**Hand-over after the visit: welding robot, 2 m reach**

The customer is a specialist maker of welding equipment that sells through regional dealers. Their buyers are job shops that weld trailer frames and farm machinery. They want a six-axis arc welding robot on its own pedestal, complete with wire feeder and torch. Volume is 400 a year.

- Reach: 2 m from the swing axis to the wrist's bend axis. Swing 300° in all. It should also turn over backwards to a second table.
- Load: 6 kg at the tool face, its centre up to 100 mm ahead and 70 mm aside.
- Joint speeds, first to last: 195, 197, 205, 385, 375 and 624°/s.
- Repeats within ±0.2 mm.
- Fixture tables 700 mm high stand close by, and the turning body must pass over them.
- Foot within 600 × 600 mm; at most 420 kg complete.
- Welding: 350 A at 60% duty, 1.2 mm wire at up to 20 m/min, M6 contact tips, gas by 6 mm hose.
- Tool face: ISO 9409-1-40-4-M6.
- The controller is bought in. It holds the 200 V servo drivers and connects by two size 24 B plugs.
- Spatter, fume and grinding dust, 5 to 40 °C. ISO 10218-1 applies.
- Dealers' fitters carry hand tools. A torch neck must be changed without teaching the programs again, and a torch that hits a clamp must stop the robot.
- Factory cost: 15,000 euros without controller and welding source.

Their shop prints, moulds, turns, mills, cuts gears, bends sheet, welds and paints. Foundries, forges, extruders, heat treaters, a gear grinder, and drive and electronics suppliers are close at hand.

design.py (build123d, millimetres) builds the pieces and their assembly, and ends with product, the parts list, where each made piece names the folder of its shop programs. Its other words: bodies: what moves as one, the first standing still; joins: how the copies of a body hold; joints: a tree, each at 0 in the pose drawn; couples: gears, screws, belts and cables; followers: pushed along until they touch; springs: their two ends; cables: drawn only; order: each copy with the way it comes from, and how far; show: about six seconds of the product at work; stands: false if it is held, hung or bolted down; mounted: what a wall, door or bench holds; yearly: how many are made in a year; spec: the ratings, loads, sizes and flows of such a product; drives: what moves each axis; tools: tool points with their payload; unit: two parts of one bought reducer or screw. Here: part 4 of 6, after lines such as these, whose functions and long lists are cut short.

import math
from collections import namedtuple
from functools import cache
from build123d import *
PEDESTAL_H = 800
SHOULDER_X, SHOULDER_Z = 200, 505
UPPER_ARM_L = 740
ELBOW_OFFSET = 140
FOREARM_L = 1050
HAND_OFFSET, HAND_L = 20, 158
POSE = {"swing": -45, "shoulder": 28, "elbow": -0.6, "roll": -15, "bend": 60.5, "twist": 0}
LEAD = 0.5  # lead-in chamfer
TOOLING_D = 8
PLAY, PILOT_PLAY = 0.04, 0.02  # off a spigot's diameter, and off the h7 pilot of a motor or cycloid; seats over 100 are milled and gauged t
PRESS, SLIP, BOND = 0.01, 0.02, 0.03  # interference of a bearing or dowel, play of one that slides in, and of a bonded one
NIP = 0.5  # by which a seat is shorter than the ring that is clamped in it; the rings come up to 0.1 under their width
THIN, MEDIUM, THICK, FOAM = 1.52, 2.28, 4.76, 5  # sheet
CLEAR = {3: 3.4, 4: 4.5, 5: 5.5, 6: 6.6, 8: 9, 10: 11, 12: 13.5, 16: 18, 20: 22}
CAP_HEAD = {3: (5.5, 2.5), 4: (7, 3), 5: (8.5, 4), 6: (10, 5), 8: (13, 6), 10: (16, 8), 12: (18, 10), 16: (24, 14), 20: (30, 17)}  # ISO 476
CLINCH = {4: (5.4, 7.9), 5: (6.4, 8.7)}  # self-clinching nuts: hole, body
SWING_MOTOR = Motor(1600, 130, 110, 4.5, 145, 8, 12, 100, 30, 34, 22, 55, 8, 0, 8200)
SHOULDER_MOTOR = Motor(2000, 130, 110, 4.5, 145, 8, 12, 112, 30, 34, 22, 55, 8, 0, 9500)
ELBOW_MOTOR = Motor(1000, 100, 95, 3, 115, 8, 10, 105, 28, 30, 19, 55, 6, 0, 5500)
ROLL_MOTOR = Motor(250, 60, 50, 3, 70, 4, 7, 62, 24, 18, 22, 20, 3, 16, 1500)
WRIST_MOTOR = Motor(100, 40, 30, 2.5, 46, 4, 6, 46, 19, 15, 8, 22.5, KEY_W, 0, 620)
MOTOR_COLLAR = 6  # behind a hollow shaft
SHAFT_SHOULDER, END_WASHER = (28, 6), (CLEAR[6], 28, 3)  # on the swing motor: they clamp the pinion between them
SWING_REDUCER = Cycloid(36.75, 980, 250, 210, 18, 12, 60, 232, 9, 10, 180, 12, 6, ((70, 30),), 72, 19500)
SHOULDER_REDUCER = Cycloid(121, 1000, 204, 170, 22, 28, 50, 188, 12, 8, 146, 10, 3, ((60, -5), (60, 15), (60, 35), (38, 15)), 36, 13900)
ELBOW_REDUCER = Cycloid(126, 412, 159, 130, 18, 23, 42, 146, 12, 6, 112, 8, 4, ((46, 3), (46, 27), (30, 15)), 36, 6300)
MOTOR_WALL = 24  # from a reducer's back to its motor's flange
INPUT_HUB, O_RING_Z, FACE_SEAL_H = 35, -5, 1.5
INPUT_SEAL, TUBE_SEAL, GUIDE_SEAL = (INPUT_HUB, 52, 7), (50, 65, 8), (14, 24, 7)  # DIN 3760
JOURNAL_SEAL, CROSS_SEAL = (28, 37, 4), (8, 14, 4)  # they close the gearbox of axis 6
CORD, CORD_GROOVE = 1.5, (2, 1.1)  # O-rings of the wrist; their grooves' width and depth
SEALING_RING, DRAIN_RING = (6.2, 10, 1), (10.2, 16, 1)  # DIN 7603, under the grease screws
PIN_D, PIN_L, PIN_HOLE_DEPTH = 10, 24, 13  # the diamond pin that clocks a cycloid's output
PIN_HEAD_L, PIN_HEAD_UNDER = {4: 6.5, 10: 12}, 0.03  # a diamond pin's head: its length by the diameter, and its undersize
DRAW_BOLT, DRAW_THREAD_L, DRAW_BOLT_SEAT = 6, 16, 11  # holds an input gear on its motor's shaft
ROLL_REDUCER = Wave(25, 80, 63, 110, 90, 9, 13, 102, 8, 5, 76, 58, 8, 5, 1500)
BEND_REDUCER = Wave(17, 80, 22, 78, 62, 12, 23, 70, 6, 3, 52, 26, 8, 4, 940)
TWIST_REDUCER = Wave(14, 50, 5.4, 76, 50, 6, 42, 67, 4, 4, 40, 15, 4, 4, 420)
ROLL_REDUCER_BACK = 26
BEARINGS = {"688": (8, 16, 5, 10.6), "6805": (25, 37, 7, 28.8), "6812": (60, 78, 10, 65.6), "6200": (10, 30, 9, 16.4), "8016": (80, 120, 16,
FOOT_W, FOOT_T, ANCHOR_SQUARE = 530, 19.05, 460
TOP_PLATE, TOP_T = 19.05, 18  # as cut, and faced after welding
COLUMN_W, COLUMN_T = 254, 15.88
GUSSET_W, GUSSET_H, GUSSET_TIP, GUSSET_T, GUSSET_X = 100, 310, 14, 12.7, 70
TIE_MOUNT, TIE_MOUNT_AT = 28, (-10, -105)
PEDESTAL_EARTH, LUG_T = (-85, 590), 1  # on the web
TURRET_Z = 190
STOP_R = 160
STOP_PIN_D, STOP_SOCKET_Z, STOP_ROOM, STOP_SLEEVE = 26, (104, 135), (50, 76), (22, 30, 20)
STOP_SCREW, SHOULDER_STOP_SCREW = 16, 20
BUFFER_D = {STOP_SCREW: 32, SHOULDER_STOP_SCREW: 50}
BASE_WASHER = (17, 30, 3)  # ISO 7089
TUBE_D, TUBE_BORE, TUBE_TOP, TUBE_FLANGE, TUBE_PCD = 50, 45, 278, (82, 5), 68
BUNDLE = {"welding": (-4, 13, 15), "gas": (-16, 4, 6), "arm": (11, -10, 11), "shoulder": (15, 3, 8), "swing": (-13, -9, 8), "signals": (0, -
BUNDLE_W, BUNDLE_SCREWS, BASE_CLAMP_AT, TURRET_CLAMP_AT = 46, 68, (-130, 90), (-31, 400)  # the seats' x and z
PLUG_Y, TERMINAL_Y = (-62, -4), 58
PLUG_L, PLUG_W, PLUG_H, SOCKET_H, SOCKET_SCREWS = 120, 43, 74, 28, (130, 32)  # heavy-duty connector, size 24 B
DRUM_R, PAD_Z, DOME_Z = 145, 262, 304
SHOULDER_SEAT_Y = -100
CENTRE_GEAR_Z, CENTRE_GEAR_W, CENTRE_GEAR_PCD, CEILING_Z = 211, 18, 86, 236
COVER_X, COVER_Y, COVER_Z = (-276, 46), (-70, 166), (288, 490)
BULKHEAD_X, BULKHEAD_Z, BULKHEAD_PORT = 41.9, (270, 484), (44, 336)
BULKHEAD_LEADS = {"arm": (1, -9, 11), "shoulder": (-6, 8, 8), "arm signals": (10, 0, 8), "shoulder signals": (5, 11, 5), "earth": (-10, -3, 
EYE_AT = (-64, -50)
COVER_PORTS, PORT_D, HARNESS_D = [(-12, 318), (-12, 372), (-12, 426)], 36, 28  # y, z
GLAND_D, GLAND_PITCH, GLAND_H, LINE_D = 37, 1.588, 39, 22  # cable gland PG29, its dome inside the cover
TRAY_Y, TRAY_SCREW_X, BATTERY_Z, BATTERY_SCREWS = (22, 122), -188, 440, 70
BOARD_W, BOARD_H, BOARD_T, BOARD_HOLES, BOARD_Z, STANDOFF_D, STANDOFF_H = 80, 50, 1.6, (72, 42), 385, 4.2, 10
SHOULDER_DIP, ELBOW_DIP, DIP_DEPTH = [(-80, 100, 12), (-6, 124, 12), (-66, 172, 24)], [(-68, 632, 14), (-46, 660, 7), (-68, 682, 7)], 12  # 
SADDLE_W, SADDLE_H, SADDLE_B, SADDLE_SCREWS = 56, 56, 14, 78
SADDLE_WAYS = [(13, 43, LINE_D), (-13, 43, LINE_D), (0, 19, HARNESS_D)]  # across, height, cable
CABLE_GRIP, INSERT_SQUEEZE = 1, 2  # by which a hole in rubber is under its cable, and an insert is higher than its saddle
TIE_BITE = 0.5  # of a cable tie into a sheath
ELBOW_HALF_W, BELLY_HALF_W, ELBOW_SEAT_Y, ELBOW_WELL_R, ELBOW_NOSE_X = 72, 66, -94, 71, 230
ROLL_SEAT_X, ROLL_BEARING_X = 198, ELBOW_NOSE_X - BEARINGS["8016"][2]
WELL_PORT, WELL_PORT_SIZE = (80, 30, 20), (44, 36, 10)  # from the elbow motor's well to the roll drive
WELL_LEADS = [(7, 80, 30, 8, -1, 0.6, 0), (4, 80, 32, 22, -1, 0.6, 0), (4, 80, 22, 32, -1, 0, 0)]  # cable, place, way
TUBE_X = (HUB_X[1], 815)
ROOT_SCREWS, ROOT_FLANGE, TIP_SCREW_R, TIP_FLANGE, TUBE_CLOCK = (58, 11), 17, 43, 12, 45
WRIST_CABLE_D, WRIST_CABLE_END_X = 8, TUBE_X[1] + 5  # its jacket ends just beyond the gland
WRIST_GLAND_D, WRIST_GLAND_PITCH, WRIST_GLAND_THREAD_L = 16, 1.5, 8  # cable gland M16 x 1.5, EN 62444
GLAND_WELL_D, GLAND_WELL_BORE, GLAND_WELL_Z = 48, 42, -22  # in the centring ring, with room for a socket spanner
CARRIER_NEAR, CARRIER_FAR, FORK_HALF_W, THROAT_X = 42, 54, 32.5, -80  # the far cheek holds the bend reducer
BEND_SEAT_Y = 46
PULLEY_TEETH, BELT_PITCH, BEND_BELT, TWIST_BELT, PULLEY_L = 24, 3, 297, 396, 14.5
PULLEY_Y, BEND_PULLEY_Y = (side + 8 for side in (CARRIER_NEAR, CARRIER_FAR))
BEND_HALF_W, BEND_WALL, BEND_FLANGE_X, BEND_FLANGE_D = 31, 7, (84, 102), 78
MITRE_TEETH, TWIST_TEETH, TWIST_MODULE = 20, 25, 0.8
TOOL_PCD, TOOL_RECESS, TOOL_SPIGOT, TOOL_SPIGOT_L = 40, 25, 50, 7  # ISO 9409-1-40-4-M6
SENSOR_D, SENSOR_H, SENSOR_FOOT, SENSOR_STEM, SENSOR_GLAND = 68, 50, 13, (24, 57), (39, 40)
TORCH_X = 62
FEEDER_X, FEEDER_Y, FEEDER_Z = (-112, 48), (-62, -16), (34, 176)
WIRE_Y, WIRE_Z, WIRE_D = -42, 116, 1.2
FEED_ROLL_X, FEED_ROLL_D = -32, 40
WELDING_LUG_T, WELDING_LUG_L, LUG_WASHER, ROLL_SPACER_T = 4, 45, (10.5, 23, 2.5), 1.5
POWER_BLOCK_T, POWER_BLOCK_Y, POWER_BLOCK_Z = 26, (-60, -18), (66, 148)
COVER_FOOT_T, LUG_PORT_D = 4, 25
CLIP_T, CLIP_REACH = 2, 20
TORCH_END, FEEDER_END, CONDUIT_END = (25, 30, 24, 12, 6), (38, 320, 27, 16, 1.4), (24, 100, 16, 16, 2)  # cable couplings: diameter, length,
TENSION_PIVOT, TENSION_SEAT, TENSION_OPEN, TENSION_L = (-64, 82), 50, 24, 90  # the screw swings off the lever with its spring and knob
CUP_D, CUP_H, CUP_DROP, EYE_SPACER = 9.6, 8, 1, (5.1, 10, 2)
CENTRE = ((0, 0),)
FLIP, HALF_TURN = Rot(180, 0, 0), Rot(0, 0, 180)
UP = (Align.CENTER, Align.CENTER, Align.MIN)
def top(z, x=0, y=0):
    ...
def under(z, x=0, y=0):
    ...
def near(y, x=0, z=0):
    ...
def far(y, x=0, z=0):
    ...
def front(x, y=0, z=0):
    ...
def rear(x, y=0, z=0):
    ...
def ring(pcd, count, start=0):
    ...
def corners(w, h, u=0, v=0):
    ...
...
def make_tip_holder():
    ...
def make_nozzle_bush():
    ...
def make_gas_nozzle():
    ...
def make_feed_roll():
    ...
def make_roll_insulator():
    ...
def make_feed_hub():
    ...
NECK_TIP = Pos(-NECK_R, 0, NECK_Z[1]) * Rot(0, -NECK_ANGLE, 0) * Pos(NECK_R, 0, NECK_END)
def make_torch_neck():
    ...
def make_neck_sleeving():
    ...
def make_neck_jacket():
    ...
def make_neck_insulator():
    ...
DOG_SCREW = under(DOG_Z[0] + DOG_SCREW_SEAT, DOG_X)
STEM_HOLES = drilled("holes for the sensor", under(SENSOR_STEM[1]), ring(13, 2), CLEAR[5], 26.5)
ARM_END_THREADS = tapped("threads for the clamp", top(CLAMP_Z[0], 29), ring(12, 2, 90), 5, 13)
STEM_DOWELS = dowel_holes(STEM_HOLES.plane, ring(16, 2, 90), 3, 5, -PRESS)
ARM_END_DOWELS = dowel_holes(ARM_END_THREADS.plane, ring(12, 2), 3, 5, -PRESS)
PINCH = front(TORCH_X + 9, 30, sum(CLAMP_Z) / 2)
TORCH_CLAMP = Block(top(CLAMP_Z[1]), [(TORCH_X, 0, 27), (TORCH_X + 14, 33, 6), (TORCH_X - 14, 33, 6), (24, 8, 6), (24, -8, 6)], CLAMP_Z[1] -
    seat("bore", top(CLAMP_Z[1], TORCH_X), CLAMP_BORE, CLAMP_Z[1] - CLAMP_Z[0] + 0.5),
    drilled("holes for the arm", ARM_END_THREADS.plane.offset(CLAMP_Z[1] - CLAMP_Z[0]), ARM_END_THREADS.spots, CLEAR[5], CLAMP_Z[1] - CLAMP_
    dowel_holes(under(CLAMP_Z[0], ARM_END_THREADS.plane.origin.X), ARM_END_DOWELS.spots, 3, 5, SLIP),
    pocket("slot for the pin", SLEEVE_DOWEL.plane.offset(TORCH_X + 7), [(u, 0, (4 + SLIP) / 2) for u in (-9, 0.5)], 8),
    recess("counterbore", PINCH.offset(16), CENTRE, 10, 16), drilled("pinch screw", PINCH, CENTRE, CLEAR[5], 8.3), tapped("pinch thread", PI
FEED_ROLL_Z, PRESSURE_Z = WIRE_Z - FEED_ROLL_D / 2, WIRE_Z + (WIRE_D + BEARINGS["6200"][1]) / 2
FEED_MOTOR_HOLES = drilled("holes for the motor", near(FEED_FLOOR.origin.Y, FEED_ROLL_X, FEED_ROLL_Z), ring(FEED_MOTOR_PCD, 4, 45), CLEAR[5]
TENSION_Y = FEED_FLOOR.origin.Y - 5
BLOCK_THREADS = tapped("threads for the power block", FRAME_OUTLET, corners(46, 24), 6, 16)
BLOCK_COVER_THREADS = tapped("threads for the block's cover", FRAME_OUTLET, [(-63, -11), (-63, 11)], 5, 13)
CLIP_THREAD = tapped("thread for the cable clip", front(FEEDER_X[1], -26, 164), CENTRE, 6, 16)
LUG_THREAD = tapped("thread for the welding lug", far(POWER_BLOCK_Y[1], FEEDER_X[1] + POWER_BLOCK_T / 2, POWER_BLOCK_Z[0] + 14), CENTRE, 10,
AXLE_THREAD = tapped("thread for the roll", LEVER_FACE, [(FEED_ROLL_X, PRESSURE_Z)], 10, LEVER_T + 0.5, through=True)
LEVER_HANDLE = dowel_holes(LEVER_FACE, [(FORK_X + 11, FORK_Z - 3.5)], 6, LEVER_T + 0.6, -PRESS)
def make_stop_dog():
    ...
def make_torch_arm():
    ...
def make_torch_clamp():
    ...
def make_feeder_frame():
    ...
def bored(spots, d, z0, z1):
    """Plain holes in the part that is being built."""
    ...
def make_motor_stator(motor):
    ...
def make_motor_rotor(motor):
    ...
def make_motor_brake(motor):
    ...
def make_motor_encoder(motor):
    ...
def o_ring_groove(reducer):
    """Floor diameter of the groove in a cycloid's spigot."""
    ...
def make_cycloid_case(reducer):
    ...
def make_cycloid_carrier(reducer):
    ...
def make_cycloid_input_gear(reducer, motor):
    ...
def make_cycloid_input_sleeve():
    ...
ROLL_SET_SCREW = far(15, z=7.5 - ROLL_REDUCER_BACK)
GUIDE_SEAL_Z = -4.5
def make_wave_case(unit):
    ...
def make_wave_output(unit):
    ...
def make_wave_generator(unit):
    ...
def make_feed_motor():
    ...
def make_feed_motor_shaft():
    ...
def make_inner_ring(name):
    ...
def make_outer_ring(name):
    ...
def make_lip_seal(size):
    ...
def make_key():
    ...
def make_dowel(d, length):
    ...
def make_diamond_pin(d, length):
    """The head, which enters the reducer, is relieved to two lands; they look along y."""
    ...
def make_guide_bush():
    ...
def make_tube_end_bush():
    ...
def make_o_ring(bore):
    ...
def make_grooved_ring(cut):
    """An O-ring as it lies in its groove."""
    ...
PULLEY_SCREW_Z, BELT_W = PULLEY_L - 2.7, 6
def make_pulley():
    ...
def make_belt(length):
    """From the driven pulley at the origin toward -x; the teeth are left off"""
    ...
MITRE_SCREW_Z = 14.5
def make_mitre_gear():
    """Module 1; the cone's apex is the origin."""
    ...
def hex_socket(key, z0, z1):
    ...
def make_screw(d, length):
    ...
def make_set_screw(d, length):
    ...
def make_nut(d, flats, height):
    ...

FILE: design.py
@cache
def make_ring(bore, od, t):
    return lathe_part(steps((bore, 0), (od, 0), (od, t), (bore, t)))


@cache
def make_floor_anchor():
    """Stud, washer and nut; the end in the concrete is left off"""
    with BuildPart() as anchor:
        add(turned(steps((0, -FOOT_T), (20, -FOOT_T), (20, 0), (37, 0), (37, 3), (20, 3), (20, 27, 1.5), (0, 27))))
        add(Pos(0, 0, 3) * make_nut(20, 30, 18))
    return anchor.part


@cache
def make_lug(hole, width, t, barrel, reach):
    """A crimped ring terminal, its barrel along +x."""
    with BuildPart() as lug:
        add(prism(Plane.XY, [(0, 0, width / 2), (0.7 * reach, 0, barrel * 0.4)], t))
        add(sleeve(0, barrel, 0.55 * reach, reach, front(0, z=barrel / 2 + 0.1)))
        bored(CENTRE, hole, 0, t)
    return lug.part


def make_pivot_screw(d, length, shoulder, height):
    head, crown = shoulder + 5, height + 0.7 * shoulder
    with BuildPart() as screw:
        add(turned(steps((0, -length), (d, -length, 0.12 * d), (d, 0), (shoulder - PLAY, 0), (shoulder - PLAY, height), (head, height), (head, crown, LEAD), (0, crown))))
        hex_socket(shoulder / 2, height + 1.5, crown)
    return screw.part


def make_tension_screw():
    with BuildPart() as screw:
        add(turned(steps((0, 0), (5, 0), (5, TENSION_L, LEAD), (0, TENSION_L))))
        add(sleeve(0, 12, -3, 3, near(0)))
        add(sleeve(0, 5, -3, 3, near(0)), mode=Mode.SUBTRACT)
    return screw.part


@cache
def make_thumb_screw():
    return lathe_part(steps((0, -12), (4, -12, LEAD), (4, 0), (16, 0, LEAD), (16, 3.5, LEAD), (0, 3.5)))


KEEPER_H = 7


@cache
def make_door_keeper():
    with BuildPart() as keeper:
        add(prism(Plane.XY, oblong(16, 18, 2, 0, 3.5), KEEPER_H))
        add(prism(Plane.XY, oblong(18, 10, 0, 0, 10.4), FEEDER_DOOR.t + 0.1), mode=Mode.SUBTRACT)
        bored(CENTRE, CLEAR[4], 0, KEEPER_H)
    return keeper.part


@cache
def make_cable_clip():
    loop = front(-7.5, -CLIP_REACH, LINE_D / 2 + CLIP_T)
    with BuildPart() as clip:
        add(prism(Plane.XY, oblong(15, CLIP_REACH + 11, 0, 0, 2.5 - CLIP_REACH / 2), CLIP_T - 0.4))
        add(sleeve(LINE_D, LINE_D + 2 * CLIP_T - 0.2, 0, 15, loop))
        bored(CENTRE, CLEAR[6], 0, CLIP_T)
    return clip.part


@cache
def make_saddle_insert():
    with BuildPart() as insert:
        add(prism(near(SADDLE_B / 2), oblong(SADDLE_W, SADDLE_H + INSERT_SQUEEZE, 2, 0, (SADDLE_H - INSERT_SQUEEZE) / 2), SADDLE_B))
        add([sleeve(0, d - CABLE_GRIP, 0, SADDLE_B, near(SADDLE_B / 2, u, z)) for u, z, d in SADDLE_WAYS], mode=Mode.SUBTRACT)
    return insert.part


@cache
def make_harness_insert():
    with BuildPart() as insert:
        add(prism(top(-SADDLE_B / 2), oblong(BUNDLE_W, BUNDLE_W, 2), SADDLE_B))
        for x, y, d in BUNDLE.values():
            bored([(x, y)], d - CABLE_GRIP / 2, -SADDLE_B, SADDLE_B)
    return insert.part


@cache
def make_cable_tie():
    """Drawn tight into the sheaths of both thick lines, which run along y."""
    lines = [(*p, LINE_D / 2 - TIE_BITE) for p in ring(LINE_D, 2)]
    with BuildPart() as tie:
        add(prism(near(2.4), grown(lines, 1.3), 4.8))
        add(prism(near(4), oblong(6, 8, 1, LINE_D + 3), 8))
        add(prism(near(4), lines, 8), mode=Mode.SUBTRACT)
    return tie.part


def make_cable_seal():
    with BuildPart() as seal:
        add(prism(front(*WELL_PORT).offset(-10), oblong(*WELL_PORT_SIZE), 20))
        add([sleeve(0, d, -20, 20, Plane(lead[:3], z_dir=lead[3:])) for d, *lead in WELL_LEADS], mode=Mode.SUBTRACT)
    return seal.part


def make_eye_bolt():
    with BuildPart() as bolt:
        add(turned(steps((0, -20.5), (12, -20.5, 1.4), (12, 0), (30, 0), (30, 6), (20, 10), (0, 10))))
        with Locations(near(0, z=26)):
            Torus(21, 6)
    return bolt.part


@cache
def make_standoff():
    return lathe_part(steps((3, 0), (STANDOFF_D, 0), (STANDOFF_D, STANDOFF_H), (3, STANDOFF_H)))


@cache
def make_buffer(screw):
    head = CAP_HEAD[screw][0] + 0.1
    return lathe_part(steps((head, 0), (BUFFER_D[screw], 0), (BUFFER_D[screw], screw, 1.5), (head, screw)))


@cache
def make_cable_gland():
    with BuildPart() as gland:
        add(turned(steps((31, -10), (GLAND_D, -10, 1), (GLAND_D, 31), (41, 31), (30, GLAND_H), (LINE_D, GLAND_H), (LINE_D, 20), (31, 20))))
        add([Pos(0, 0, z) * make_nut(GLAND_D, 42, h) for z, h in ((0, 9.4), (17, 14))])
    return gland.part


def make_wrist_gland():
    """It clamps the wrist's cable, so that the roll's twist ends before the motors' plugs"""
    with BuildPart() as gland:
        add(turned(steps((WRIST_CABLE_D, -WRIST_GLAND_THREAD_L), (WRIST_GLAND_D, -WRIST_GLAND_THREAD_L), (WRIST_GLAND_D, 5.5), (21, 5.5), (21, 19), (15, 25), (WRIST_CABLE_D, 25))))
        add(make_nut(WRIST_GLAND_D, 19, 3.5))
    return gland.part


@cache
def make_clinch_nut(d):
    hole, body = CLINCH[d]
    return lathe_part(steps((d, -0.9), (hole, -0.9), (hole, 0), (body, 0), (body, 2), (d, 2)))


def make_lug_port_plug():
    return lathe_part(steps((LUG_PORT_D - 4, -5), (LUG_PORT_D, -5, LEAD), (LUG_PORT_D, 0), (LUG_PORT_D + 3, 0), (LUG_PORT_D + 3, 2, LEAD), (0, 2), (0, 0), (LUG_PORT_D - 4, 0)))


def make_lamp():
    return lathe_part(steps((0, -30), (22, -30, 1), (22, 0), (25, 0), (25, 2.2, 1), (0, 2.2)))


def make_lamp_lens():
    with BuildPart() as lens:
        with Locations((0, 0, 2.2)):
            Cylinder(9, 3, align=UP)
        fillet(lens.edges().sort_by(Axis.Z)[-1], 2.8)
    return lens.part


@cache
def make_hole_plug():
    return lathe_part(steps((0, -6), (TOOLING_D - 1, -6), (TOOLING_D + 1.2, -4), (TOOLING_D, -3), (TOOLING_D + 1.2, -2), (TOOLING_D, -1), (TOOLING_D, 0), (11, 0), (11, 1, 0.6), (0, 1)))


@cache
def make_socket():
    with BuildPart() as socket:
        add(prism(Plane.XY, oblong(SOCKET_SCREWS[0] + 10, PLUG_W, 4), 4))
        add(prism(Plane.XY, oblong(PLUG_L, PLUG_W, 5), SOCKET_H))
        add(prism(Plane.XY, oblong(104, 30, 3), -8))
        bored(corners(*SOCKET_SCREWS), CLEAR[4], 0, 4)
    return socket.part


PLUG_GLAND = Pos(-PLUG_L / 2 - 22, 0, SOCKET_H + 42)


@cache
def make_plug():
    with BuildPart() as plug:
        add(drafted(top(SOCKET_H), oblong(PLUG_L, PLUG_W, 9), PLUG_H, 6, 1.5))
        with BuildSketch(Plane.XZ):
            Polygon((5, SOCKET_H + PLUG_H + 1), (PLUG_L / 2 + 1, SOCKET_H + 48), (PLUG_L / 2 + 1, SOCKET_H + PLUG_H + 1), align=None)
        extrude(amount=PLUG_W, both=True, mode=Mode.SUBTRACT)
        add(prism(Plane(PLUG_GLAND * Rot(0, 90, 0)), [(*p, 1) for p in ring(36, 6)], 26))
        with Locations(*[(u, 0, SOCKET_H + 9) for u in (-38, 38)]):  # locking levers
            Box(22, PLUG_W + 8, 14)
    return plug.part


def make_welding_terminal():
    with BuildPart() as terminal:
        add(prism(Plane.XY, oblong(56, 32, 8), 4))
        add(turned(steps((0, -16), (22, -16), (22, 0), (28, 0), (28, 34, 2), (0, 34))))
        bored(TERMINAL_SCREWS, CLEAR[4], 0, 4)
    return terminal.part


def make_gas_port():
    return lathe_part(steps((4, -18), (12, -18, 1), (12, 0), (17, 0), (17, 5), (12, 5), (12, 18, 1), (4, 18)))


def make_battery():
    with BuildPart() as pack:
        add(prism(Plane.XY, oblong(BATTERY_SCREWS + 12, 34, 3), 4))
        add(drafted(Plane.XY, oblong(58, 33, 5), 19, 3))
        bored(ring(BATTERY_SCREWS, 2), CLEAR[3], 0, 4)
    return pack.part


def make_gas_valve():
    with BuildPart() as valve:
        add(prism(Plane.XY, oblong(24, 54, 4), 4))
        add(prism(Plane.XY, oblong(36, 30, 2), 32))
        add(drafted(top(32), oblong(50, 34, 4), 52, 3, 0.5))
        bored(VALVE_SCREWS, CLEAR[4], 0, 4)
    return valve.part


def make_collision_sensor():
    with BuildPart() as sensor:
        add(turned(steps((0, -4), (TOOL_RECESS - PLAY, -4, LEAD), (TOOL_RECESS - PLAY, 0), (SENSOR_D, 0, 4), (SENSOR_D, SENSOR_H, 2), (SENSOR_STEM[0], SENSOR_H), SENSOR_STEM, (0, SENSOR_STEM[1]))))
        add(sleeve(0, 9, 0, SENSOR_GLAND[0], front(0, z=SENSOR_GLAND[1])))
        add(sleeve(0, 5.98, -5, 0, top(0, TOOL_PCD / 2)))
        bored(TOOL_THREADS.spots, CLEAR[6], 0, SENSOR_FOOT)
        bored(TOOL_THREADS.spots, 11, SENSOR_FOOT, SENSOR_H)
        bored(STEM_HOLES.spots, 5, SENSOR_STEM[1] - 11, SENSOR_STEM[1])
        machine([dowel_holes(top(SENSOR_STEM[1]), STEM_DOWELS.spots, 3, 5, SLIP)])
    return sensor.part


def make_cable_end(d, length, tail, nipple, mouth):
    """A coupling of the torch cable or the wire conduit. At the feeder the liner's sealed head leaves a way for the wire alone, so the gas goes to the torch."""
    return lathe_part(steps((mouth, -nipple, 1), (nipple, -nipple, 1), (nipple, 0), (d, 0, 1), (d, length * 0.45), (tail, length * 0.9), (tail, length), (6, length), (6, 1), (mouth, 0)))


def make_torch_cable_clamp():
    with BuildPart() as clamp:
        add(sleeve(0, TORCH_END[0] + 2, 0, 9))
        add(prism(Plane.XY, oblong(18, 5, 1, 20), 9))
        add(turned(steps((0, -9), (4, -9), (4, 2.5), (8, 2.5), (8, 6, LEAD), (0, 6)), near(0, 24, 4.5)))
        bored(CENTRE, TORCH_END[0], 0, 9)
    return clamp.part


def make_tie_mount():
    with BuildPart() as mount:
        add(prism(Plane.XY, oblong(TIE_MOUNT, TIE_MOUNT, 3), 2))
        Box(12, 12, 6, align=UP)
        with Locations((0, 0, 3.2)):
            Box(12, 6, 2.4, mode=Mode.SUBTRACT)
    return mount.part


def bush_profile(bore):
    return steps((bore, -7), (PORT_D - 1, -7), (PORT_D + 1, -4), (PORT_D, -3), (PORT_D, 0), (PORT_D + 6, 0), (PORT_D + 4, 5, 1), (bore, 5))


@cache
def make_harness_bush():
    return lathe_part(bush_profile(HARNESS_D - CABLE_GRIP))


def make_bulkhead_grommet():
    with BuildPart() as grommet:
        add(turned(bush_profile(0)))
        for y, z, d in BULKHEAD_LEADS.values():
            bored([(z, -y)], d - CABLE_GRIP / 2, -7, 5)
    return grommet.part


def make_contact_tip():
    return lathe_part(steps((1.4, -7), (6, -7, 0.7), (6, 0), (8, 0), (8, 17), (5, 25), (1.4, 25)))


# ---------------------------------------------------------------- where everything sits

STAND = Rot(0, 0, -POSE["swing"])
TURRET = Pos(0, 0, PEDESTAL_H)
BASE = TURRET * STAND
UPPER = TURRET * Pos(SHOULDER_X, 0, SHOULDER_Z) * Rot(0, POSE["shoulder"], 0)
ELBOW = UPPER * Pos(0, 0, UPPER_ARM_L) * Rot(0, POSE["elbow"], 0)
FORE = ELBOW * Pos(0, 0, ELBOW_OFFSET) * Rot(POSE["roll"], 0, 0)
WRIST = FORE * Pos(FOREARM_L, 0, 0)
HAND = WRIST * Rot(0, POSE["bend"], 0)


def on(frame, plane, turn=0):
    return frame * plane.location * Rot(0, 0, turn)


def at(frame, cut, above=0):
    return [frame * place for place in places(cut, above)]


def spotted(frame, spots, z):
    return [frame * Pos(u, v, z) for u, v in spots]


SIDES = [STAND * Pos(0, 0, FOOT_T) * turn for turn in (Pos(), HALF_TURN)]
GUSSETS = [on(side * root, near(GUSSET_T / 2)) for side in SIDES for root in (
    Pos(-GUSSET_X, -COLUMN_W / 2) * Rot(0, 0, -90), Pos(GUSSET_X, -COLUMN_W / 2) * Rot(0, 0, -90),
    Pos(COLUMN_W / 2, (COLUMN_T - COLUMN_W) / 2), Pos(-COLUMN_W / 2, (COLUMN_T - COLUMN_W) / 2) * HALF_TURN)]
WEB = on(SIDES[0] * Rot(0, 0, 90), near(GUSSET_T / 2))
BOX = on(BASE, BOX_THREADS.plane)
PANEL_FACE = BOX * PANEL_PLACE * Pos(0, 0, MEDIUM)
SWING = on(TURRET, SWING_SEAT)
PINION = on(TURRET, top(PINION_Z, *SWING_MOTOR_AT), 90)
TRAY = TURRET * Pos(0, 0, PAD_Z + THIN)
TRAY_BACK = TRAY * leaves(BATTERY_TRAY)[-1][1]
BOARD, BATTERY = (Pos(0, 0, PEDESTAL_H + z - TRAY_BACK.position.Z) * TRAY_BACK for z in (BOARD_Z, BATTERY_Z))
SHOULDER, ELBOW_HUB, ROLL = on(TURRET, SHOULDER_SEAT), on(ELBOW, ELBOW_SEAT), on(ELBOW, ROLL_SEAT)
TUBE = on(FORE, front(0), TUBE_CLOCK)
BEND, JOURNAL, TWIST = on(WRIST, near(BEND_SEAT_Y)), on(WRIST, NEAR_SIDE), on(HAND, TWIST_SEAT)
MOTORS = {"swing": on(TURRET, under(PAD_Z, *SWING_MOTOR_AT), 90), "shoulder": SHOULDER * Pos(0, 0, -SHOULDER_REDUCER.back - MOTOR_WALL) * HALF_TURN,
          "elbow": ELBOW_HUB * Pos(0, 0, -ELBOW_REDUCER.back - MOTOR_WALL), "roll": ROLL * Pos(0, 0, -ROLL_REDUCER_BACK) * HALF_TURN,
          "bend": on(WRIST, PLATE_THREADS[1].plane, 180), "twist": on(WRIST, PLATE_THREADS[0].plane, 180)}
WRIST_MOTORS = [MOTORS["bend"] * Rot(0, 0, 90), MOTORS["twist"]]  # the bend motor's sockets look up into their bay
CROSS, LAY = on(HAND, near(0), 180 / MITRE_TEETH), on(HAND, front(0))
PULLEYS = [on(WRIST, far(BEND_PULLEY_Y)), on(WRIST, far(BEND_PULLEY_Y, BEND_MOTOR_X), 180), on(CROSS, top(PULLEY_Y)), on(WRIST, near(-PULLEY_Y, TWIST_MOTOR_X), 180)]
SMALL_BEARINGS = [on(JOURNAL, top(-18)), JOURNAL, *(on(LAY, top(x)) for x in LAY_BEARINGS_X)]
SPURS = [on(HAND, front(SPUR_X, z=z)) for z in (0, HAND_OFFSET)]
TOOL = on(HAND, front(HAND_L, z=HAND_OFFSET), 180 + POSE["twist"])
TORCH = TOOL * Pos(TORCH_X, 0, 0)
TIP = TORCH * NECK_TIP
FEEDER = on(ELBOW, FEEDER_PAD)
FEED_MOTOR, FEED = on(FEEDER, near(FEEDER_Y[1], FEED_ROLL_X, FEED_ROLL_Z)), on(FEEDER, near(WIRE_Y, FEED_ROLL_X, FEED_ROLL_Z))
PRESSURE = at(FEEDER, AXLE_THREAD, ROLL_SPACER_T)[0]
OUTLET, INLET = (on(FEEDER, end(FEED_ROLL_X, WIRE_Y, WIRE_Z)) for end in (front, rear))
WELDING_LUG, CLIP = on(FEEDER, LUG_THREAD.plane, -90), on(FEEDER, CLIP_THREAD.plane)
TENSION = FEEDER * Pos(TENSION_PIVOT[0], TENSION_Y, TENSION_PIVOT[1])
CUP = on(TENSION, top(TENSION_SEAT + 0.04))
SPRING = on(CUP, top(CUP_H))
KEYS = [on(frame, cut.plane) for frame, cuts in ((CROSS, CROSS_SHAFT_CUTS), (LAY, LAY_SHAFT_CUTS), (FEED, (FEED_HUB_CUTS[0], ROLL_INSULATOR_CUTS[0]))) for cut in cuts]
BULKHEAD_BUSH = on(TURRET, front(BULKHEAD_X + MEDIUM, *BULKHEAD_PORT))
BUNDLE_SEATS = [on(BASE, under(BASE_CLAMP_AT[1], BASE_CLAMP_AT[0]), 90), on(TURRET, BUNDLE_THREADS.plane)]
BUNDLE_RISE = BUNDLE_H - BUNDLE_W / 2
BUNDLE_CLAMPS = [on(BASE, front(BASE_CLAMP_AT[0], z=BASE_CLAMP_AT[1] - BUNDLE_RISE), 180), TURRET * Pos(BUNDLE_THREADS.plane.offset(BUNDLE_RISE).origin)]
LINE_CLIPS = [on(FEEDER, top(THICK, *spot), 90) for spot in LINE_CLIP_SPOTS]
TIES = [("turret", on(TURRET, near(-244, 264, 283), -50)), *(("upper arm", on(UPPER, near(y, x, z), lean)) for x, y, z, lean in ((123, -248, -7, 34), (-24, -226, 630, -34)))]
DRAIN = at(BASE, SWING_DRAIN)[0]
VALVE = FEEDER * Pos(*VALVE_AT, THICK)
LAMP = at(ELBOW, LAMP_HOLE)[0]
# Each earth wire ends in a lug of its own, on a face that is masked from the paint
EARTHS = [on(WEB, under(0, *PEDESTAL_EARTH), 90), on(PANEL_FACE, top(0, *PANEL_EARTH), 180), at(BASE, BASE_EARTH)[0] * HALF_TURN, at(TURRET, TURRET_EARTH)[0] * Rot(0, 0, 90),
          at(UPPER, ARM_EARTH)[0] * Rot(0, 0, 100), at(ELBOW, ELBOW_EARTH)[0], on(PANEL_FACE, under(-MEDIUM, *PLUG_EARTH)), at(TURRET, TURRET_EARTH)[1] * Rot(0, 0, 90)]
WRIST_LUG = on(WRIST, WRIST_EARTH.plane, 180)
STANDOFFS = spotted(BOARD, corners(*BOARD_HOLES), 0) + spotted(BATTERY, ring(BATTERY_SCREWS, 2), 0)

STOPS = at(TURRET, SHOULDER_STOP) + at(ELBOW, ELBOW_STOP)
GREASE_PORTS = at(TURRET, SWING_GREASE) + at(TURRET, SHOULDER_DRIVE.grease) + at(ELBOW, ELBOW_DRIVE.grease) + [at(UPPER, grease_outlet(end))[0] for end in ARM_ENDS]
WRIST_PORTS = [on(HAND, port.plane) for port in WRIST_GREASE]
BLACK_PLUGS = [*at(TURRET, TURRET_TOOLING), *(on(TURRET, top(PAD_Z + 5.5 - 0.015 * y, x, y)) for x, y in mirrored(DRUM_TOOLING.spots))]
WHITE_PLUGS = [*(on(UPPER, near(end.floor_y + DIP_DEPTH, *end.scoop[1][:2])) for end in ARM_ENDS), *at(UPPER, UPPER_ARM_TOOLING),
               *(on(ELBOW, side(way * y, *spot)) for side, way in ((near, -1), (far, 1)) for spot, y in zip(ELBOW_TOOLING[0].spots, (BELLY_HALF_W, ELBOW_HALF_W)))]


def motor_screws(name, motor, count=4):
    return [place * FLIP for place in spotted(MOTORS[name], ring(motor.pcd, count, 45), -motor.flange)]


# Cap screws of class 12.9, set with thread locker except at grease ports and earths. By what they hold: body, thread, length, places
SCREWS = {
    "base": ("base", 16, 70, at(BASE, BASE_BOLT_HOLES, BASE_WASHER[2])),
    "base grease": ("base", 10, 12, [on(DRAIN, top(DRAIN_RING[2]))]),
    "swing output": ("base", 12, 35, at(BASE, DECK_HOLES)),
    "cable tube": ("base", 5, 16, at(BASE, TUBE_THREADS, TUBE_FLANGE[1])),
    "connector box": ("base", 6, 12, at(BASE, BOX_THREADS, MEDIUM)),
    "connector panel": ("base", 4, 8, [BOX * place for place in PANEL_SCREWS]),
    "sockets": ("base", 4, 10, spotted(PANEL_FACE, SOCKET_SPOTS + TERMINAL_SPOTS, 4)),
    "centre gear": ("centre gear", 5, 16, at(TURRET * Pos(0, 0, CENTRE_GEAR_Z), CENTRE_GEAR_HOLES)),
    "swing case": ("turret", 10, 35, at(TURRET, SWING_CASE_THREADS, SWING_REDUCER.flange)),
    "stop dog": ("turret", 6, 60, [on(TURRET, DOG_SCREW)]),
    "shoulder stop": ("turret", SHOULDER_STOP_SCREW, 40, STOPS[:1]),
    "elbow stop": ("elbow housing", STOP_SCREW, 30, STOPS[1:]),
    "swing motor": ("turret", 8, 25, motor_screws("swing", SWING_MOTOR)),
    "turret grease": ("turret", 6, 10, [on(port, top(SEALING_RING[2])) for port in GREASE_PORTS[:2]]),
    "bulkhead": ("turret", 6, 12, at(TURRET, BULKHEAD_THREADS, MEDIUM)),
    "tray": ("turret", 6, 16, at(TURRET, TRAY_THREADS, THIN + MEDIUM)),
    "board": ("turret", 3, 6, spotted(BOARD, corners(*BOARD_HOLES), STANDOFF_H + BOARD_T)),
    "battery": ("turret", 3, 12, spotted(BATTERY, ring(BATTERY_SCREWS, 2), STANDOFF_H + 4)),
    "turret cover": ("turret", 5, 8, [on(TURRET, rear(COVER_X[0], y, z)) for y, z in REAR_SCREWS]),
    "hood roof": ("turret", 5, 8, spotted(TURRET, ROOF_SCREWS, COVER_Z[1])),
    "hood side": ("turret", 5, 10, at(TURRET, HOOD_THREADS, THIN)),
    **{f"{name} earth": (body, 5, length, [on(place, top(LUG_T))])
       for (name, body, length), place in zip((("pedestal", "base", 10), ("panel", "base", 8), ("base", "base", 10), ("turret", "turret", 10),
                                               ("arm", "upper arm", 10), ("elbow", "elbow housing", 10), ("plug", "base", 8), ("harness", "turret", 10)), EARTHS)},
    "wrist earth": ("forearm", 4, 10, [on(WRIST_LUG, top(LUG_T))]),
    "harness shelf": ("base", 6, 16, at(BASE, SHELF_THREADS, 2 * MEDIUM)),
    **{f"{body} clamp": (body, 5, length, spotted(place, BUNDLE_THREADS.spots, THIN)) for (body, length), place in zip((("base", 8), ("turret", 10)), BUNDLE_SEATS)},
    "shoulder case": ("turret", 8, 40, at(TURRET, SHOULDER_DRIVE.case, SHOULDER_REDUCER.flange)),
    "shoulder motor": ("turret", 8, 25, motor_screws("shoulder", SHOULDER_MOTOR)),
    "swing input": ("swing rotor", DRAW_BOLT, 16, [on(PINION, under(-END_WASHER[2]))]),
    "shoulder input": ("shoulder rotor", DRAW_BOLT, 50, [on(SHOULDER, top(SHOULDER_REDUCER.front - DRAW_BOLT_SEAT))]),
    "elbow input": ("elbow rotor", DRAW_BOLT, 35, [on(ELBOW_HUB, top(ELBOW_REDUCER.front - DRAW_BOLT_SEAT))]),
    "shoulder output": ("upper arm", 10, 40, at(UPPER, arm_bolts(ARM_ENDS[0]), THICK)),
    "elbow output": ("upper arm", 8, 35, at(UPPER, arm_bolts(ARM_ENDS[1]), THICK)),
    "saddles": ("upper arm", 5, 10, [place for cut in SADDLE_THREADS for place in at(UPPER, cut, THIN)]),
    "elbow case": ("elbow housing", 6, 30, at(ELBOW, ELBOW_DRIVE.case, ELBOW_REDUCER.flange)),
    "elbow motor": ("elbow housing", 8, 20, motor_screws("elbow", ELBOW_MOTOR)),
    "elbow grease": ("elbow housing", 6, 10, [on(port, top(SEALING_RING[2])) for port in GREASE_PORTS[2:3]]),
    "arm grease": ("upper arm", 6, 10, [on(port, top(SEALING_RING[2])) for port in GREASE_PORTS[3:]]),
    "bearing ring": ("elbow housing", 4, 16, at(ELBOW, NOSE_THREADS, NIP + RING_SCREW_SEAT)),
    "roll case": ("elbow housing", ROLL_REDUCER.screw, 20, at(ELBOW, ROLL_CASE_THREADS, ROLL_REDUCER.flange)),
    "roll motor": ("elbow housing", 4, 16, motor_screws("roll", ROLL_MOTOR)),
    "lid": ("elbow housing", 5, 10, at(ELBOW, LID_THREADS, MEDIUM)),
    "roll cover": ("elbow housing", 4, 8, at(ELBOW, ROLL_COVER_THREADS, THIN)),
    "roll hub": ("forearm", 5, 35, at(TUBE, ROLL_HUB_HOLES)),
    "forearm root": ("forearm", 6, 30, at(TUBE, ROOT_THREADS, ROOT_FLANGE)),
    "forearm tip": ("forearm", 6, 25, at(WRIST, CARRIER_THREADS, TIP_FLANGE)),
    "bend case": ("forearm", 3, 20, at(WRIST, BEND_CASE_THREADS, BEND_REDUCER.flange)),
    "journal": ("forearm", 3, 12, at(WRIST, JOURNAL_THREADS, JOURNAL_T)),
    "bend motor": ("forearm", 4, 10, motor_screws("bend", WRIST_MOTOR, 2)),
    "twist motor": ("forearm", 4, 10, motor_screws("twist", WRIST_MOTOR, 2)),
    "motor plates": ("forearm", 3, 12, [place for cut in PLATE_THREADS for place in at(WRIST, cut, MOTOR_PLATE.t)]),
    "wrist covers": ("forearm", 4, 16, [place for cut in COVER_THREADS for place in at(WRIST, cut, COVER_SEAT)]),
    "bend output": ("bend housing", 4, 12, [place * FLIP for place in at(HAND, BEND_OUTPUT_HOLES, -BEND_WALL)]),
    "wrist grease": ("bend housing", 6, 8, [on(port, top(SEALING_RING[2])) for port in WRIST_PORTS]),
    "twist case": ("bend housing", 4, 20, at(HAND, TWIST_CASE_THREADS, TWIST_REDUCER.flange + TWIST_COVER_T)),
    "tool flange": ("tool", 4, 12, at(TOOL, TOOL_FLANGE_HOLES)),
    "sensor": ("tool", 6, 20, at(TOOL, TOOL_THREADS, SENSOR_FOOT)),
    "torch arm": ("tool", 5, 35, [place * FLIP for place in at(TOOL, STEM_HOLES, -26)]),
    "torch clamp": ("tool", 5, 50, at(TOOL, ARM_END_THREADS, TORCH_CLAMP.t)),
    "pinch": ("tool", 5, 20, [on(TOOL, PINCH)]),
    "feeder bracket": ("elbow housing", 8, 16, at(ELBOW, FEEDER_THREADS, THICK)),
    "feeder frame": ("elbow housing", 6, 25, at(FEEDER, FRAME_THREADS, THICK)),
    "power block": ("elbow housing", 6, 40, at(FEEDER, BLOCK_THREADS, POWER_BLOCK_T)),
    "block cover": ("elbow housing", 5, 16, at(FEEDER, BLOCK_COVER_THREADS, COVER_FOOT_T)),
    "welding lug": ("elbow housing", 10, 20, [on(WELDING_LUG, top(WELDING_LUG_T + LUG_WASHER[2]))]),
    "cable clip": ("elbow housing", 6, 16, [on(CLIP, top(CLIP_T - 0.4))]),
    "line clips": ("elbow housing", 6, 8, [on(clip, top(CLIP_T - 0.4)) for clip in LINE_CLIPS]),
    "feed motor": ("elbow housing", 5, 20, at(FEEDER, FEED_MOTOR_HOLES)),
    "pressure roll": ("pressure lever", 10, 20, [on(PRESSURE, top(BEARINGS["6200"][2]))]),
    "door keepers": ("elbow housing", 4, 16, at(FEEDER, KEEPER_THREADS, KEEPER_H)),
    "gas valve": ("elbow housing", 4, 8, spotted(VALVE, VALVE_SCREWS, 4)),
}
# Screws that go into clinch nuts: the sheet that carries the nuts, and the grip
CLINCHED = {"connector panel": ("Connector box", 2 * MEDIUM), "sockets": ("Connector panel", 4 + MEDIUM), "panel earth": ("Connector panel", LUG_T + MEDIUM),
            "turret cover": ("Battery tray", THIN + MEDIUM), "hood roof": ("Turret cover", 2 * THIN), "plug earth": ("Connector panel", LUG_T + MEDIUM), "base clamp": ("Harness shelf", THIN + MEDIUM)}
NUTS = {role: [on(place, under(-grip)) for place in SCREWS[role][3]] for role, (_, grip) in CLINCHED.items()}
SET_SCREWS = [*(on(hub, far(7, z=z)) for hubs, z in ((PULLEYS, PULLEY_SCREW_Z), ((CROSS, LAY), MITRE_SCREW_Z), (SPURS, 3)) for hub in hubs), on(ROLL * HALF_TURN, ROLL_SET_SCREW.offset(-1))]


def pressed_in(frame, cut, sunk=None):
    return at(frame, cut, -(sunk or cut.depth - 1))


def clocking(frame, cut, sunk=None):
    """A diamond pin goes in with its lands square to the line from the joint's axis."""
    u, v = cut.spots[0]
    return pressed_in(frame, cut, sunk)[0] * Rot(0, 0, math.degrees(math.atan2(v, u)))


# Dowels and diamond pins, by the piece that they are pressed into: body, diameter, length, places
DOWELS = {
    "Pedestal top": ("base", 12, 30, pressed_in(on(BASE, top(-TOP_T)), PEDESTAL_DOWELS)),
    "Roll hub": ("forearm", 4, 10, pressed_in(TUBE, HUB_DOWEL)),
    "Wrist carrier": ("forearm", 4, 10, pressed_in(WRIST, CARRIER_DOWEL)),
    "Bend housing": ("bend housing", 3, 8, pressed_in(HAND, BEND_DOWEL)),
    "Tool flange": ("tool", 3, 8, pressed_in(TOOL, TWIST_DOWEL)),
    "Torch arm": ("tool", 3, 8, pressed_in(TOOL, STEM_DOWELS) + pressed_in(TOOL, ARM_END_DOWELS)),
    "Torch sleeve": ("tool", 4, 10, pressed_in(TORCH, SLEEVE_DOWEL)),
    "Neck collar": ("tool", 3, 6, pressed_in(TORCH, NECK_DOWEL)),
    "Pressure lever": ("pressure lever", 6, 28, pressed_in(FEEDER, LEVER_HANDLE)),
}
DIAMOND_PINS = {
    "Base": ("base", PIN_D, PIN_L, [clocking(BASE, DECK_PIN_HOLE)]),
    "Upper arm": ("upper arm", PIN_D, PIN_L, [clocking(UPPER, arm_pin_hole(end)) for end in ARM_ENDS]),
    "Roll adapter": ("forearm", 4, 22, [clocking(TUBE, ADAPTER_DOWEL, -PIN_HEAD_L[4]) * FLIP]),  # its shank clocks the hub; the two blind holes shut it in
}
PINS = DOWELS | DIAMOND_PINS


def face_ring(frame, name):
    return at(frame, FACE_SEALS[name], -FACE_SEAL_H / 2)[0] * make_o_ring(FACE_SEALS[name].d - 4)


def wrist_ring(name):
    return on(HAND, WRIST_GROOVES[name].plane.offset(-CORD_GROOVE[1] / 2)) * make_grooved_ring(WRIST_GROOVES[name])


def clinch_nuts(d):
    return [place * make_clinch_nut(d) for role, spots in NUTS.items() if SCREWS[role][1] == d for place in spots]


def screws(d, length, table=SCREWS, make=make_screw):
    return [place * make(d, length) for _, *size, spots in table.values() if size == [d, length] for place in spots]


def dowels(d, length):
    return screws(d, length, DOWELS, make_dowel)


def diamond_pins(d, length):
    return screws(d, length, DIAMOND_PINS, make_diamond_pin)


def bolt_plates(k):
    return [on(UPPER, arm_bolts(ARM_ENDS[k]).plane, a) * make_bolt_plate(k) for a in range(0, 360, 360 // ARM_ENDS[k].reducer.groups)]


if __name__ == "__main__":
    assembly = Compound(children=[
        STAND * make_pedestal_foot(),  # Pedestal foot-1
        *[on(side, near(COLUMN_T - COLUMN_W / 2)) * make_pedestal_flange() for side in SIDES],  # Pedestal flange
        WEB * make_pedestal_web(),  # Pedestal web-1
        *[place * make_gusset() for place in GUSSETS],  # Gusset
        on(BASE, top(-TOP_T)) * make_pedestal_top(),  # Pedestal top-1
        on(BASE, near(-COLUMN_W / 2, *TIE_MOUNT_AT)) * make_tie_mount(),  # Tie mount-1
        BASE * make_base(),  # Base-1
        *[place * FLIP * make_nut(16, 24, 14.8) for place in spotted(BASE, BASE_BOLT_HOLES.spots, -TOP_T - BASE_WASHER[2])],  # Nut M16
        *[place * make_ring(*BASE_WASHER) for place in at(BASE, BASE_BOLT_HOLES) + spotted(BASE, BASE_BOLT_HOLES.spots, -TOP_T - BASE_WASHER[2])],  # Washer M16
        DRAIN * make_ring(*DRAIN_RING),  # Drain ring-1
        BASE * make_cable_tube(),  # Cable tube-1
        BASE * make_bell_mouth(),  # Bell mouth-1
        BOX * make_connector_box(),  # Connector box-1
        BOX * PANEL_PLACE * make_connector_panel(),  # Connector panel-1
        *[PANEL_FACE * Pos(0, y) * make_socket() for y in PLUG_Y],  # Socket
        *[PANEL_FACE * Pos(0, y) * make_plug() for y in PLUG_Y],  # Plug
        PANEL_FACE * Pos(*TERMINAL_AT) * make_welding_terminal(),  # Welding terminal-1
        PANEL_FACE * Pos(*GAS_PORT_AT) * make_gas_port(),  # Gas port-1
        on(PANEL_FACE, under(-MEDIUM, *GAS_PORT_AT)) * make_nut(12, 15, 2.5),  # Gas port nut-1
        *[place * make_lug(5.3, 10, LUG_T, 5, 16) for place in EARTHS],  # Earth lug
        WRIST_LUG * make_lug(4.3, 8, LUG_T, 4, 16),  # Wrist earth lug-1
        on(BASE, top(BASE_CLAMP_AT[1])) * make_harness_shelf(),  # Harness shelf-1
        *[on(place, under(BUNDLE_H + THIN)) * make_harness_saddle() for place in BUNDLE_SEATS],  # Harness saddle
        *[place * make_harness_insert() for place in BUNDLE_CLAMPS],  # Harness insert
        *[place * make_floor_anchor() for place in spotted(STAND, corners(ANCHOR_SQUARE, ANCHOR_SQUARE), FOOT_T)],  # Floor anchor
        on(BASE, top(0, -STOP_R)) * make_stop_pin(),  # Stop pin-1
        on(BASE, top(STOP_SLEEVE_Z, -STOP_R)) * make_ring(*STOP_SLEEVE),  # Buffer-1
        TURRET * make_stop_dog(),  # Stop dog-1
        STOPS[0] * make_buffer(SHOULDER_STOP_SCREW),  # Shoulder buffer-1
        STOPS[1] * make_buffer(STOP_SCREW),  # Elbow buffer-1
        *[place * make_hole_plug() for place in BLACK_PLUGS],  # Black hole plug
        *[place * make_hole_plug() for place in WHITE_PLUGS],  # White hole plug
        SWING * make_cycloid_case(SWING_REDUCER),  # Swing reducer case-1
        on(BASE, under(TURRET_Z)) * make_cycloid_carrier(SWING_REDUCER),  # Swing reducer output-1
        on(TURRET, under(TURRET_Z)) * make_cycloid_input_sleeve(),  # Swing reducer input-1
        SWING * Pos(0, 0, O_RING_Z) * make_o_ring(o_ring_groove(SWING_REDUCER)),  # Swing O-ring-1
        face_ring(BASE, "Cable tube"),  # Cable tube O-ring-1
        face_ring(BASE, "Swing output"),  # Swing output O-ring-1
        face_ring(TURRET, "Swing motor"),  # Swing motor O-ring-1
        face_ring(UPPER, "Shoulder output"),  # Shoulder output O-ring-1
        face_ring(UPPER, "Elbow output"),  # Elbow output O-ring-1
        *[place * make_ring(*SEALING_RING) for place in GREASE_PORTS + WRIST_PORTS],  # Sealing ring
        on(TURRET, top(CENTRE_GEAR_Z)) * make_centre_gear(),  # Centre gear-1
        on(TURRET, top(CEILING_Z)) * make_inner_ring("6812"),  # Bearing 6812 inner ring-1
        on(TURRET, top(CEILING_Z)) * make_outer_ring("6812"),  # Bearing 6812 outer ring-1
        on(TURRET, under(CEILING_Z + 20)) * make_lip_seal(TUBE_SEAL),  # Tube seal-1
        TURRET * make_turret(),  # Turret-1
        MOTORS["swing"] * make_motor_stator(SWING_MOTOR),  # Swing motor stator-1
        MOTORS["swing"] * HALF_TURN * make_motor_rotor(SWING_MOTOR),  # Swing motor rotor-1
        MOTORS["swing"] * make_motor_brake(SWING_MOTOR),  # Swing motor brake-1
        MOTORS["swing"] * make_motor_encoder(SWING_MOTOR),  # Swing motor encoder-1
        PINION * make_swing_pinion(),  # Swing pinion-1
        PINION * FLIP * make_ring(*END_WASHER),  # End washer-1
        TRAY * make_battery_tray(),  # Battery tray-1
        *[place * make_standoff() for place in STANDOFFS],  # Standoff
        on(BOARD, top(STANDOFF_H)) * make_battery_board(),  # Battery board-1
        on(BATTERY, top(STANDOFF_H)) * make_battery(),  # Battery-1
        on(TURRET, far(COVER_Y[0])) * make_turret_cover(),  # Turret cover-1
        on(TURRET, under(COVER_Z[1])) * make_turret_hood(),  # Turret hood-1
        on(TURRET, top(PAD_Z)) * make_turret_floor(),  # Turret floor-1
        on(TURRET, front(BULKHEAD_X)) * make_turret_bulkhead(),  # Turret bulkhead-1
        on(TURRET, far(COVER_Y[0] + THIN)) * make_gasket("Cheek"),  # Cheek gasket-1
        on(TURRET, under(ROOF_Z)) * make_gasket("Roof"),  # Roof gasket-1
        on(TURRET, top(PAD_Z - FOAM)) * make_gasket("Floor"),  # Floor gasket-1
        on(TURRET, front(BULKHEAD_X - FOAM)) * make_gasket("Bulkhead"),  # Bulkhead gasket-1
        BULKHEAD_BUSH * make_bulkhead_grommet(),  # Bulkhead grommet-1
        on(TURRET, top(COVER_Z[1], *EYE_AT), 115) * make_eye_bolt(),  # Eye bolt-1
        *[on(TURRET, front(COVER_X[0] + THIN, y, z), 30) * make_cable_gland() for y, z in COVER_PORTS],  # Cable gland
        *[on(TURRET, rear(COVER_X[0], y, z), 30) * make_nut(GLAND_D, 46, 7) for y, z in COVER_PORTS],  # Gland nut

        *[place * make_harness_bush() for place in at(TURRET, HARNESS_HOLE) + at(ELBOW, GLAND_HOLE)],  # Harness bush
        SHOULDER * make_cycloid_case(SHOULDER_REDUCER),  # Shoulder reducer case-1
        on(UPPER, near(SHOULDER_SEAT_Y)) * make_cycloid_carrier(SHOULDER_REDUCER),  # Shoulder reducer output-1
        SHOULDER * HALF_TURN * make_cycloid_input_gear(SHOULDER_REDUCER, SHOULDER_MOTOR),  # Shoulder reducer input-1
        SHOULDER * Pos(0, 0, O_RING_Z) * make_o_ring(o_ring_groove(SHOULDER_REDUCER)),  # Shoulder O-ring-1
        on(SHOULDER, top(-SHOULDER_REDUCER.back - 2 - INPUT_SEAL[2])) * make_lip_seal(INPUT_SEAL),  # Input seal-1
        MOTORS["shoulder"] * make_motor_stator(SHOULDER_MOTOR),  # Shoulder motor stator-1
        MOTORS["shoulder"] * make_motor_rotor(SHOULDER_MOTOR),  # Shoulder motor rotor-1
        MOTORS["shoulder"] * make_motor_brake(SHOULDER_MOTOR),  # Shoulder motor brake-1
        MOTORS["shoulder"] * make_motor_encoder(SHOULDER_MOTOR),  # Shoulder motor encoder-1
        UPPER * make_upper_arm(),  # Upper arm-1
        *[on(UPPER, cut.plane.offset(SADDLE_H + THIN)) * FLIP * make_cable_saddle() for cut in SADDLE_THREADS],  # Cable saddle
        *[on(UPPER, cut.plane) * make_saddle_insert() for cut in SADDLE_THREADS],  # Saddle insert
        *bolt_plates(0),  # Shoulder bolt plate
        *bolt_plates(1),  # Elbow bolt plate
        ELBOW_HUB * make_cycloid_case(ELBOW_REDUCER),  # Elbow reducer case-1
        on(UPPER, near(ELBOW_SEAT_Y, z=UPPER_ARM_L)) * make_cycloid_carrier(ELBOW_REDUCER),  # Elbow reducer output-1
        ELBOW_HUB * make_cycloid_input_gear(ELBOW_REDUCER, ELBOW_MOTOR),  # Elbow reducer input-1
        ELBOW_HUB * Pos(0, 0, O_RING_Z) * make_o_ring(o_ring_groove(ELBOW_REDUCER)),  # Elbow O-ring-1
        on(ELBOW_HUB, top(-ELBOW_REDUCER.back - 2 - INPUT_SEAL[2])) * make_lip_seal(INPUT_SEAL),  # Input seal-2
        MOTORS["elbow"] * make_motor_stator(ELBOW_MOTOR),  # Elbow motor stator-1
        MOTORS["elbow"] * make_motor_rotor(ELBOW_MOTOR),  # Elbow motor rotor-1
        MOTORS["elbow"] * make_motor_brake(ELBOW_MOTOR),  # Elbow motor brake-1
        MOTORS["elbow"] * make_motor_encoder(ELBOW_MOTOR),  # Elbow motor encoder-1
        ELBOW * make_elbow_housing(),  # Elbow housing-1
        on(ELBOW, LID_THREADS.plane) * make_elbow_lid(),  # Elbow lid-1
        on(ELBOW, ROLL_COVER_THREADS.plane) * make_roll_cover(),  # Roll cover-1
        ELBOW * make_cable_seal(),  # Cable seal-1
        LAMP * make_lamp(),  # Servo lamp-1
        LAMP * make_lamp_lens(),  # Servo lamp lens-1
        on(LAMP, under(-LAMP_WALL)) * make_nut(22, 25, 3),  # Servo lamp nut-1
        ROLL * make_wave_case(ROLL_REDUCER),  # Roll reducer case-1
        on(TUBE, top(ROLL_SEAT_X)) * make_wave_output(ROLL_REDUCER),  # Roll reducer output-1
        ROLL * HALF_TURN * make_wave_generator(ROLL_REDUCER),  # Roll reducer input-1
        MOTORS["roll"] * make_motor_stator(ROLL_MOTOR),  # Roll motor stator-1
        MOTORS["roll"] * make_motor_rotor(ROLL_MOTOR),  # Roll motor rotor-1
        MOTORS["roll"] * make_motor_brake(ROLL_MOTOR),  # Roll motor brake-1
        MOTORS["roll"] * make_motor_encoder(ROLL_MOTOR),  # Roll motor encoder-1
        on(ROLL, top(GUIDE_SEAL_Z)) * make_lip_seal(GUIDE_SEAL),  # Guide seal-1
        on(MOTORS["roll"], top(-ROLL_MOTOR.stator - ROLL_MOTOR.brake - ROLL_MOTOR.encoder - MOTOR_COLLAR)) * make_guide_bush(),  # Guide bush-1
        on(TUBE, top(ROLL_BEARING_X)) * make_inner_ring("8016"),  # Bearing 8016 inner ring-1
        on(TUBE, top(ROLL_BEARING_X)) * make_outer_ring("8016"),  # Bearing 8016 outer ring-1
        on(ELBOW, ELBOW_NOSE.offset(NIP)) * make_bearing_ring(),  # Bearing ring-1
        TUBE * make_roll_adapter(),  # Roll adapter-1
        TUBE * make_roll_hub(),  # Roll hub-1
        TUBE * make_guide_tube(),  # Guide tube-1
        *[on(TUBE, end(x)) * make_tube_end_bush() for end, x in zip((under, top), GUIDE_TUBE_X)],  # Tube end bush
        TUBE * make_forearm_tube(),  # Forearm tube-1
        on(TUBE, top(TUBE_X[1])) * make_centring_ring(),  # Centring ring-1
        on(TUBE, top(TUBE_X[1] + GLAND_WELL_Z)) * make_wrist_gland(),  # Wrist gland-1
        WRIST * make_wrist_carrier(),  # Wrist carrier-1
        *[on(WRIST, side) * make_wrist_cover() for side in (FAR_SIDE, NEAR_SIDE)],  # Wrist cover
        *[MOTORS[axis] * make_motor_plate() for axis in ("bend", "twist")],  # Motor plate
        *[place * make_motor_stator(WRIST_MOTOR) for place in WRIST_MOTORS],  # Wrist motor stator
        *[MOTORS[axis] * make_motor_rotor(WRIST_MOTOR) for axis in ("bend", "twist")],  # Wrist motor rotor
        *[place * make_motor_brake(WRIST_MOTOR) for place in WRIST_MOTORS],  # Wrist motor brake
        *[place * make_motor_encoder(WRIST_MOTOR) for place in WRIST_MOTORS],  # Wrist motor encoder
        *[place * make_pulley() for place in PULLEYS],  # Pulley
        on(JOURNAL, top(JOURNAL_T)) * make_ring(8.1, 10.5, PULLEY_Y - CARRIER_NEAR - JOURNAL_T),  # Pulley spacer-1
        *[place * make_set_screw(3, 3) for place in SET_SCREWS],  # Set screw M3x3
        on(WRIST, far(BEND_PULLEY_Y + 1.5)) * make_belt(BEND_BELT),  # Bend belt-1
        on(WRIST, near(-PULLEY_Y - 1.5)) * make_belt(TWIST_BELT),  # Twist belt-1
        BEND * make_wave_case(BEND_REDUCER),  # Bend reducer case-1
        on(HAND, near(BEND_SEAT_Y)) * make_wave_output(BEND_REDUCER),  # Bend reducer output-1
        BEND * make_wave_generator(BEND_REDUCER),  # Bend reducer input-1
        JOURNAL * make_bend_journal(),  # Bend journal-1
        on(JOURNAL, top(JOURNAL_END)) * make_inner_ring("6805"),  # Bearing 6805 inner ring-1
        on(JOURNAL, top(JOURNAL_END)) * make_outer_ring("6805"),  # Bearing 6805 outer ring-1
        on(HAND, far(-BEND_HALF_W)) * make_lip_seal(JOURNAL_SEAL),  # Journal seal-1
        on(JOURNAL, under(CROSS_SEAL_Z + CROSS_SEAL[2])) * make_lip_seal(CROSS_SEAL),  # Cross shaft seal-1
        wrist_ring("Bend"),  # Bend O-ring-1
        wrist_ring("Twist"),  # Twist O-ring-1
        *[place * make_inner_ring("688") for place in SMALL_BEARINGS],  # Bearing 688 inner ring
        *[place * make_outer_ring("688") for place in SMALL_BEARINGS],  # Bearing 688 outer ring
        HAND * make_bend_housing(),  # Bend housing-1
        CROSS * make_cross_shaft(),  # Cross shaft-1
        LAY * make_lay_shaft(),  # Lay shaft-1
        *[place * make_mitre_gear() for place in (CROSS, LAY)],  # Mitre gear
        on(LAY, top(MITRE_BACK)) * make_ring(8.1, 10.5, LAY_BEARINGS_X[0] - MITRE_BACK),  # Mitre spacer-1
        *[place * make_key() for place in KEYS],  # Key
        *[place * make_twist_gear() for place in SPURS],  # Twist gear
        TWIST * make_wave_case(TWIST_REDUCER),  # Twist reducer case-1
        TWIST * Rot(0, 0, POSE["twist"]) * make_wave_output(TWIST_REDUCER),  # Twist reducer output-1
        TWIST * make_wave_generator(TWIST_REDUCER),  # Twist reducer input-1
        on(TWIST, top(TWIST_REDUCER.flange)) * make_twist_cover(),  # Twist cover-1
        TOOL * make_tool_flange(),  # Tool flange-1
        TOOL * make_collision_sensor(),  # Collision sensor-1
        TOOL * make_torch_arm(),  # Torch arm-1
        TOOL * make_torch_clamp(),  # Torch clamp-1
        TORCH * make_torch_sleeve(),  # Torch sleeve-1
        TORCH * make_torch_body(),  # Torch body-1
        on(TORCH, under(TORCH_BODY_Z[0])) * make_cable_end(*TORCH_END),  # Torch cable end-1
        on(TORCH, under(51.5)) * make_torch_cable_clamp(),  # Torch cable clamp-1
        TORCH * make_torch_neck(),  # Torch neck-1
        TORCH * make_neck_collar(),  # Neck collar-1
        on(TORCH, top(sum(NECK_GROOVE_Z) / 2)) * make_o_ring(NECK_GROOVE),  # Neck O-ring-1
        TORCH * make_hand_nut(),  # Hand nut-1
        TORCH * make_nut_cover(),  # Nut cover-1
        TORCH * make_neck_sleeving(),  # Neck sleeving-1
        TORCH * make_neck_jacket(),  # Neck jacket-1
        TIP * make_neck_insulator(),  # Neck insulator-1
        TIP * make_tip_holder(),  # Tip holder-1
        TIP * make_nozzle_bush(),  # Nozzle bush-1
        TIP * make_gas_nozzle(),  # Gas nozzle-1
        on(TIP, top(TIP_SEAT_Z)) * make_contact_tip(),  # Contact tip-1
        FEEDER * make_feeder_bracket(),  # Feeder bracket-1
        FEEDER * make_feeder_frame(),  # Feeder frame-1
        on(FEEDER, DOOR_THREADS.plane) * make_feeder_door(),  # Feeder door-1
        *[place * make_door_keeper() for place in at(FEEDER, KEEPER_THREADS)],  # Door keeper
        *[place * make_thumb_screw() for place in at(FEEDER, DOOR_THREADS, FEEDER_DOOR.t)],  # Thumb screw
        FEED_MOTOR * make_feed_motor(),  # Feed motor-1
        FEED_MOTOR * make_feed_motor_shaft(),  # Feed motor shaft-1
        FEED * HALF_TURN * make_feed_roll(),  # Feed roll-1
        FEED * make_roll_insulator(),  # Roll insulator-1
        FEED * make_feed_hub(),  # Feed hub-1
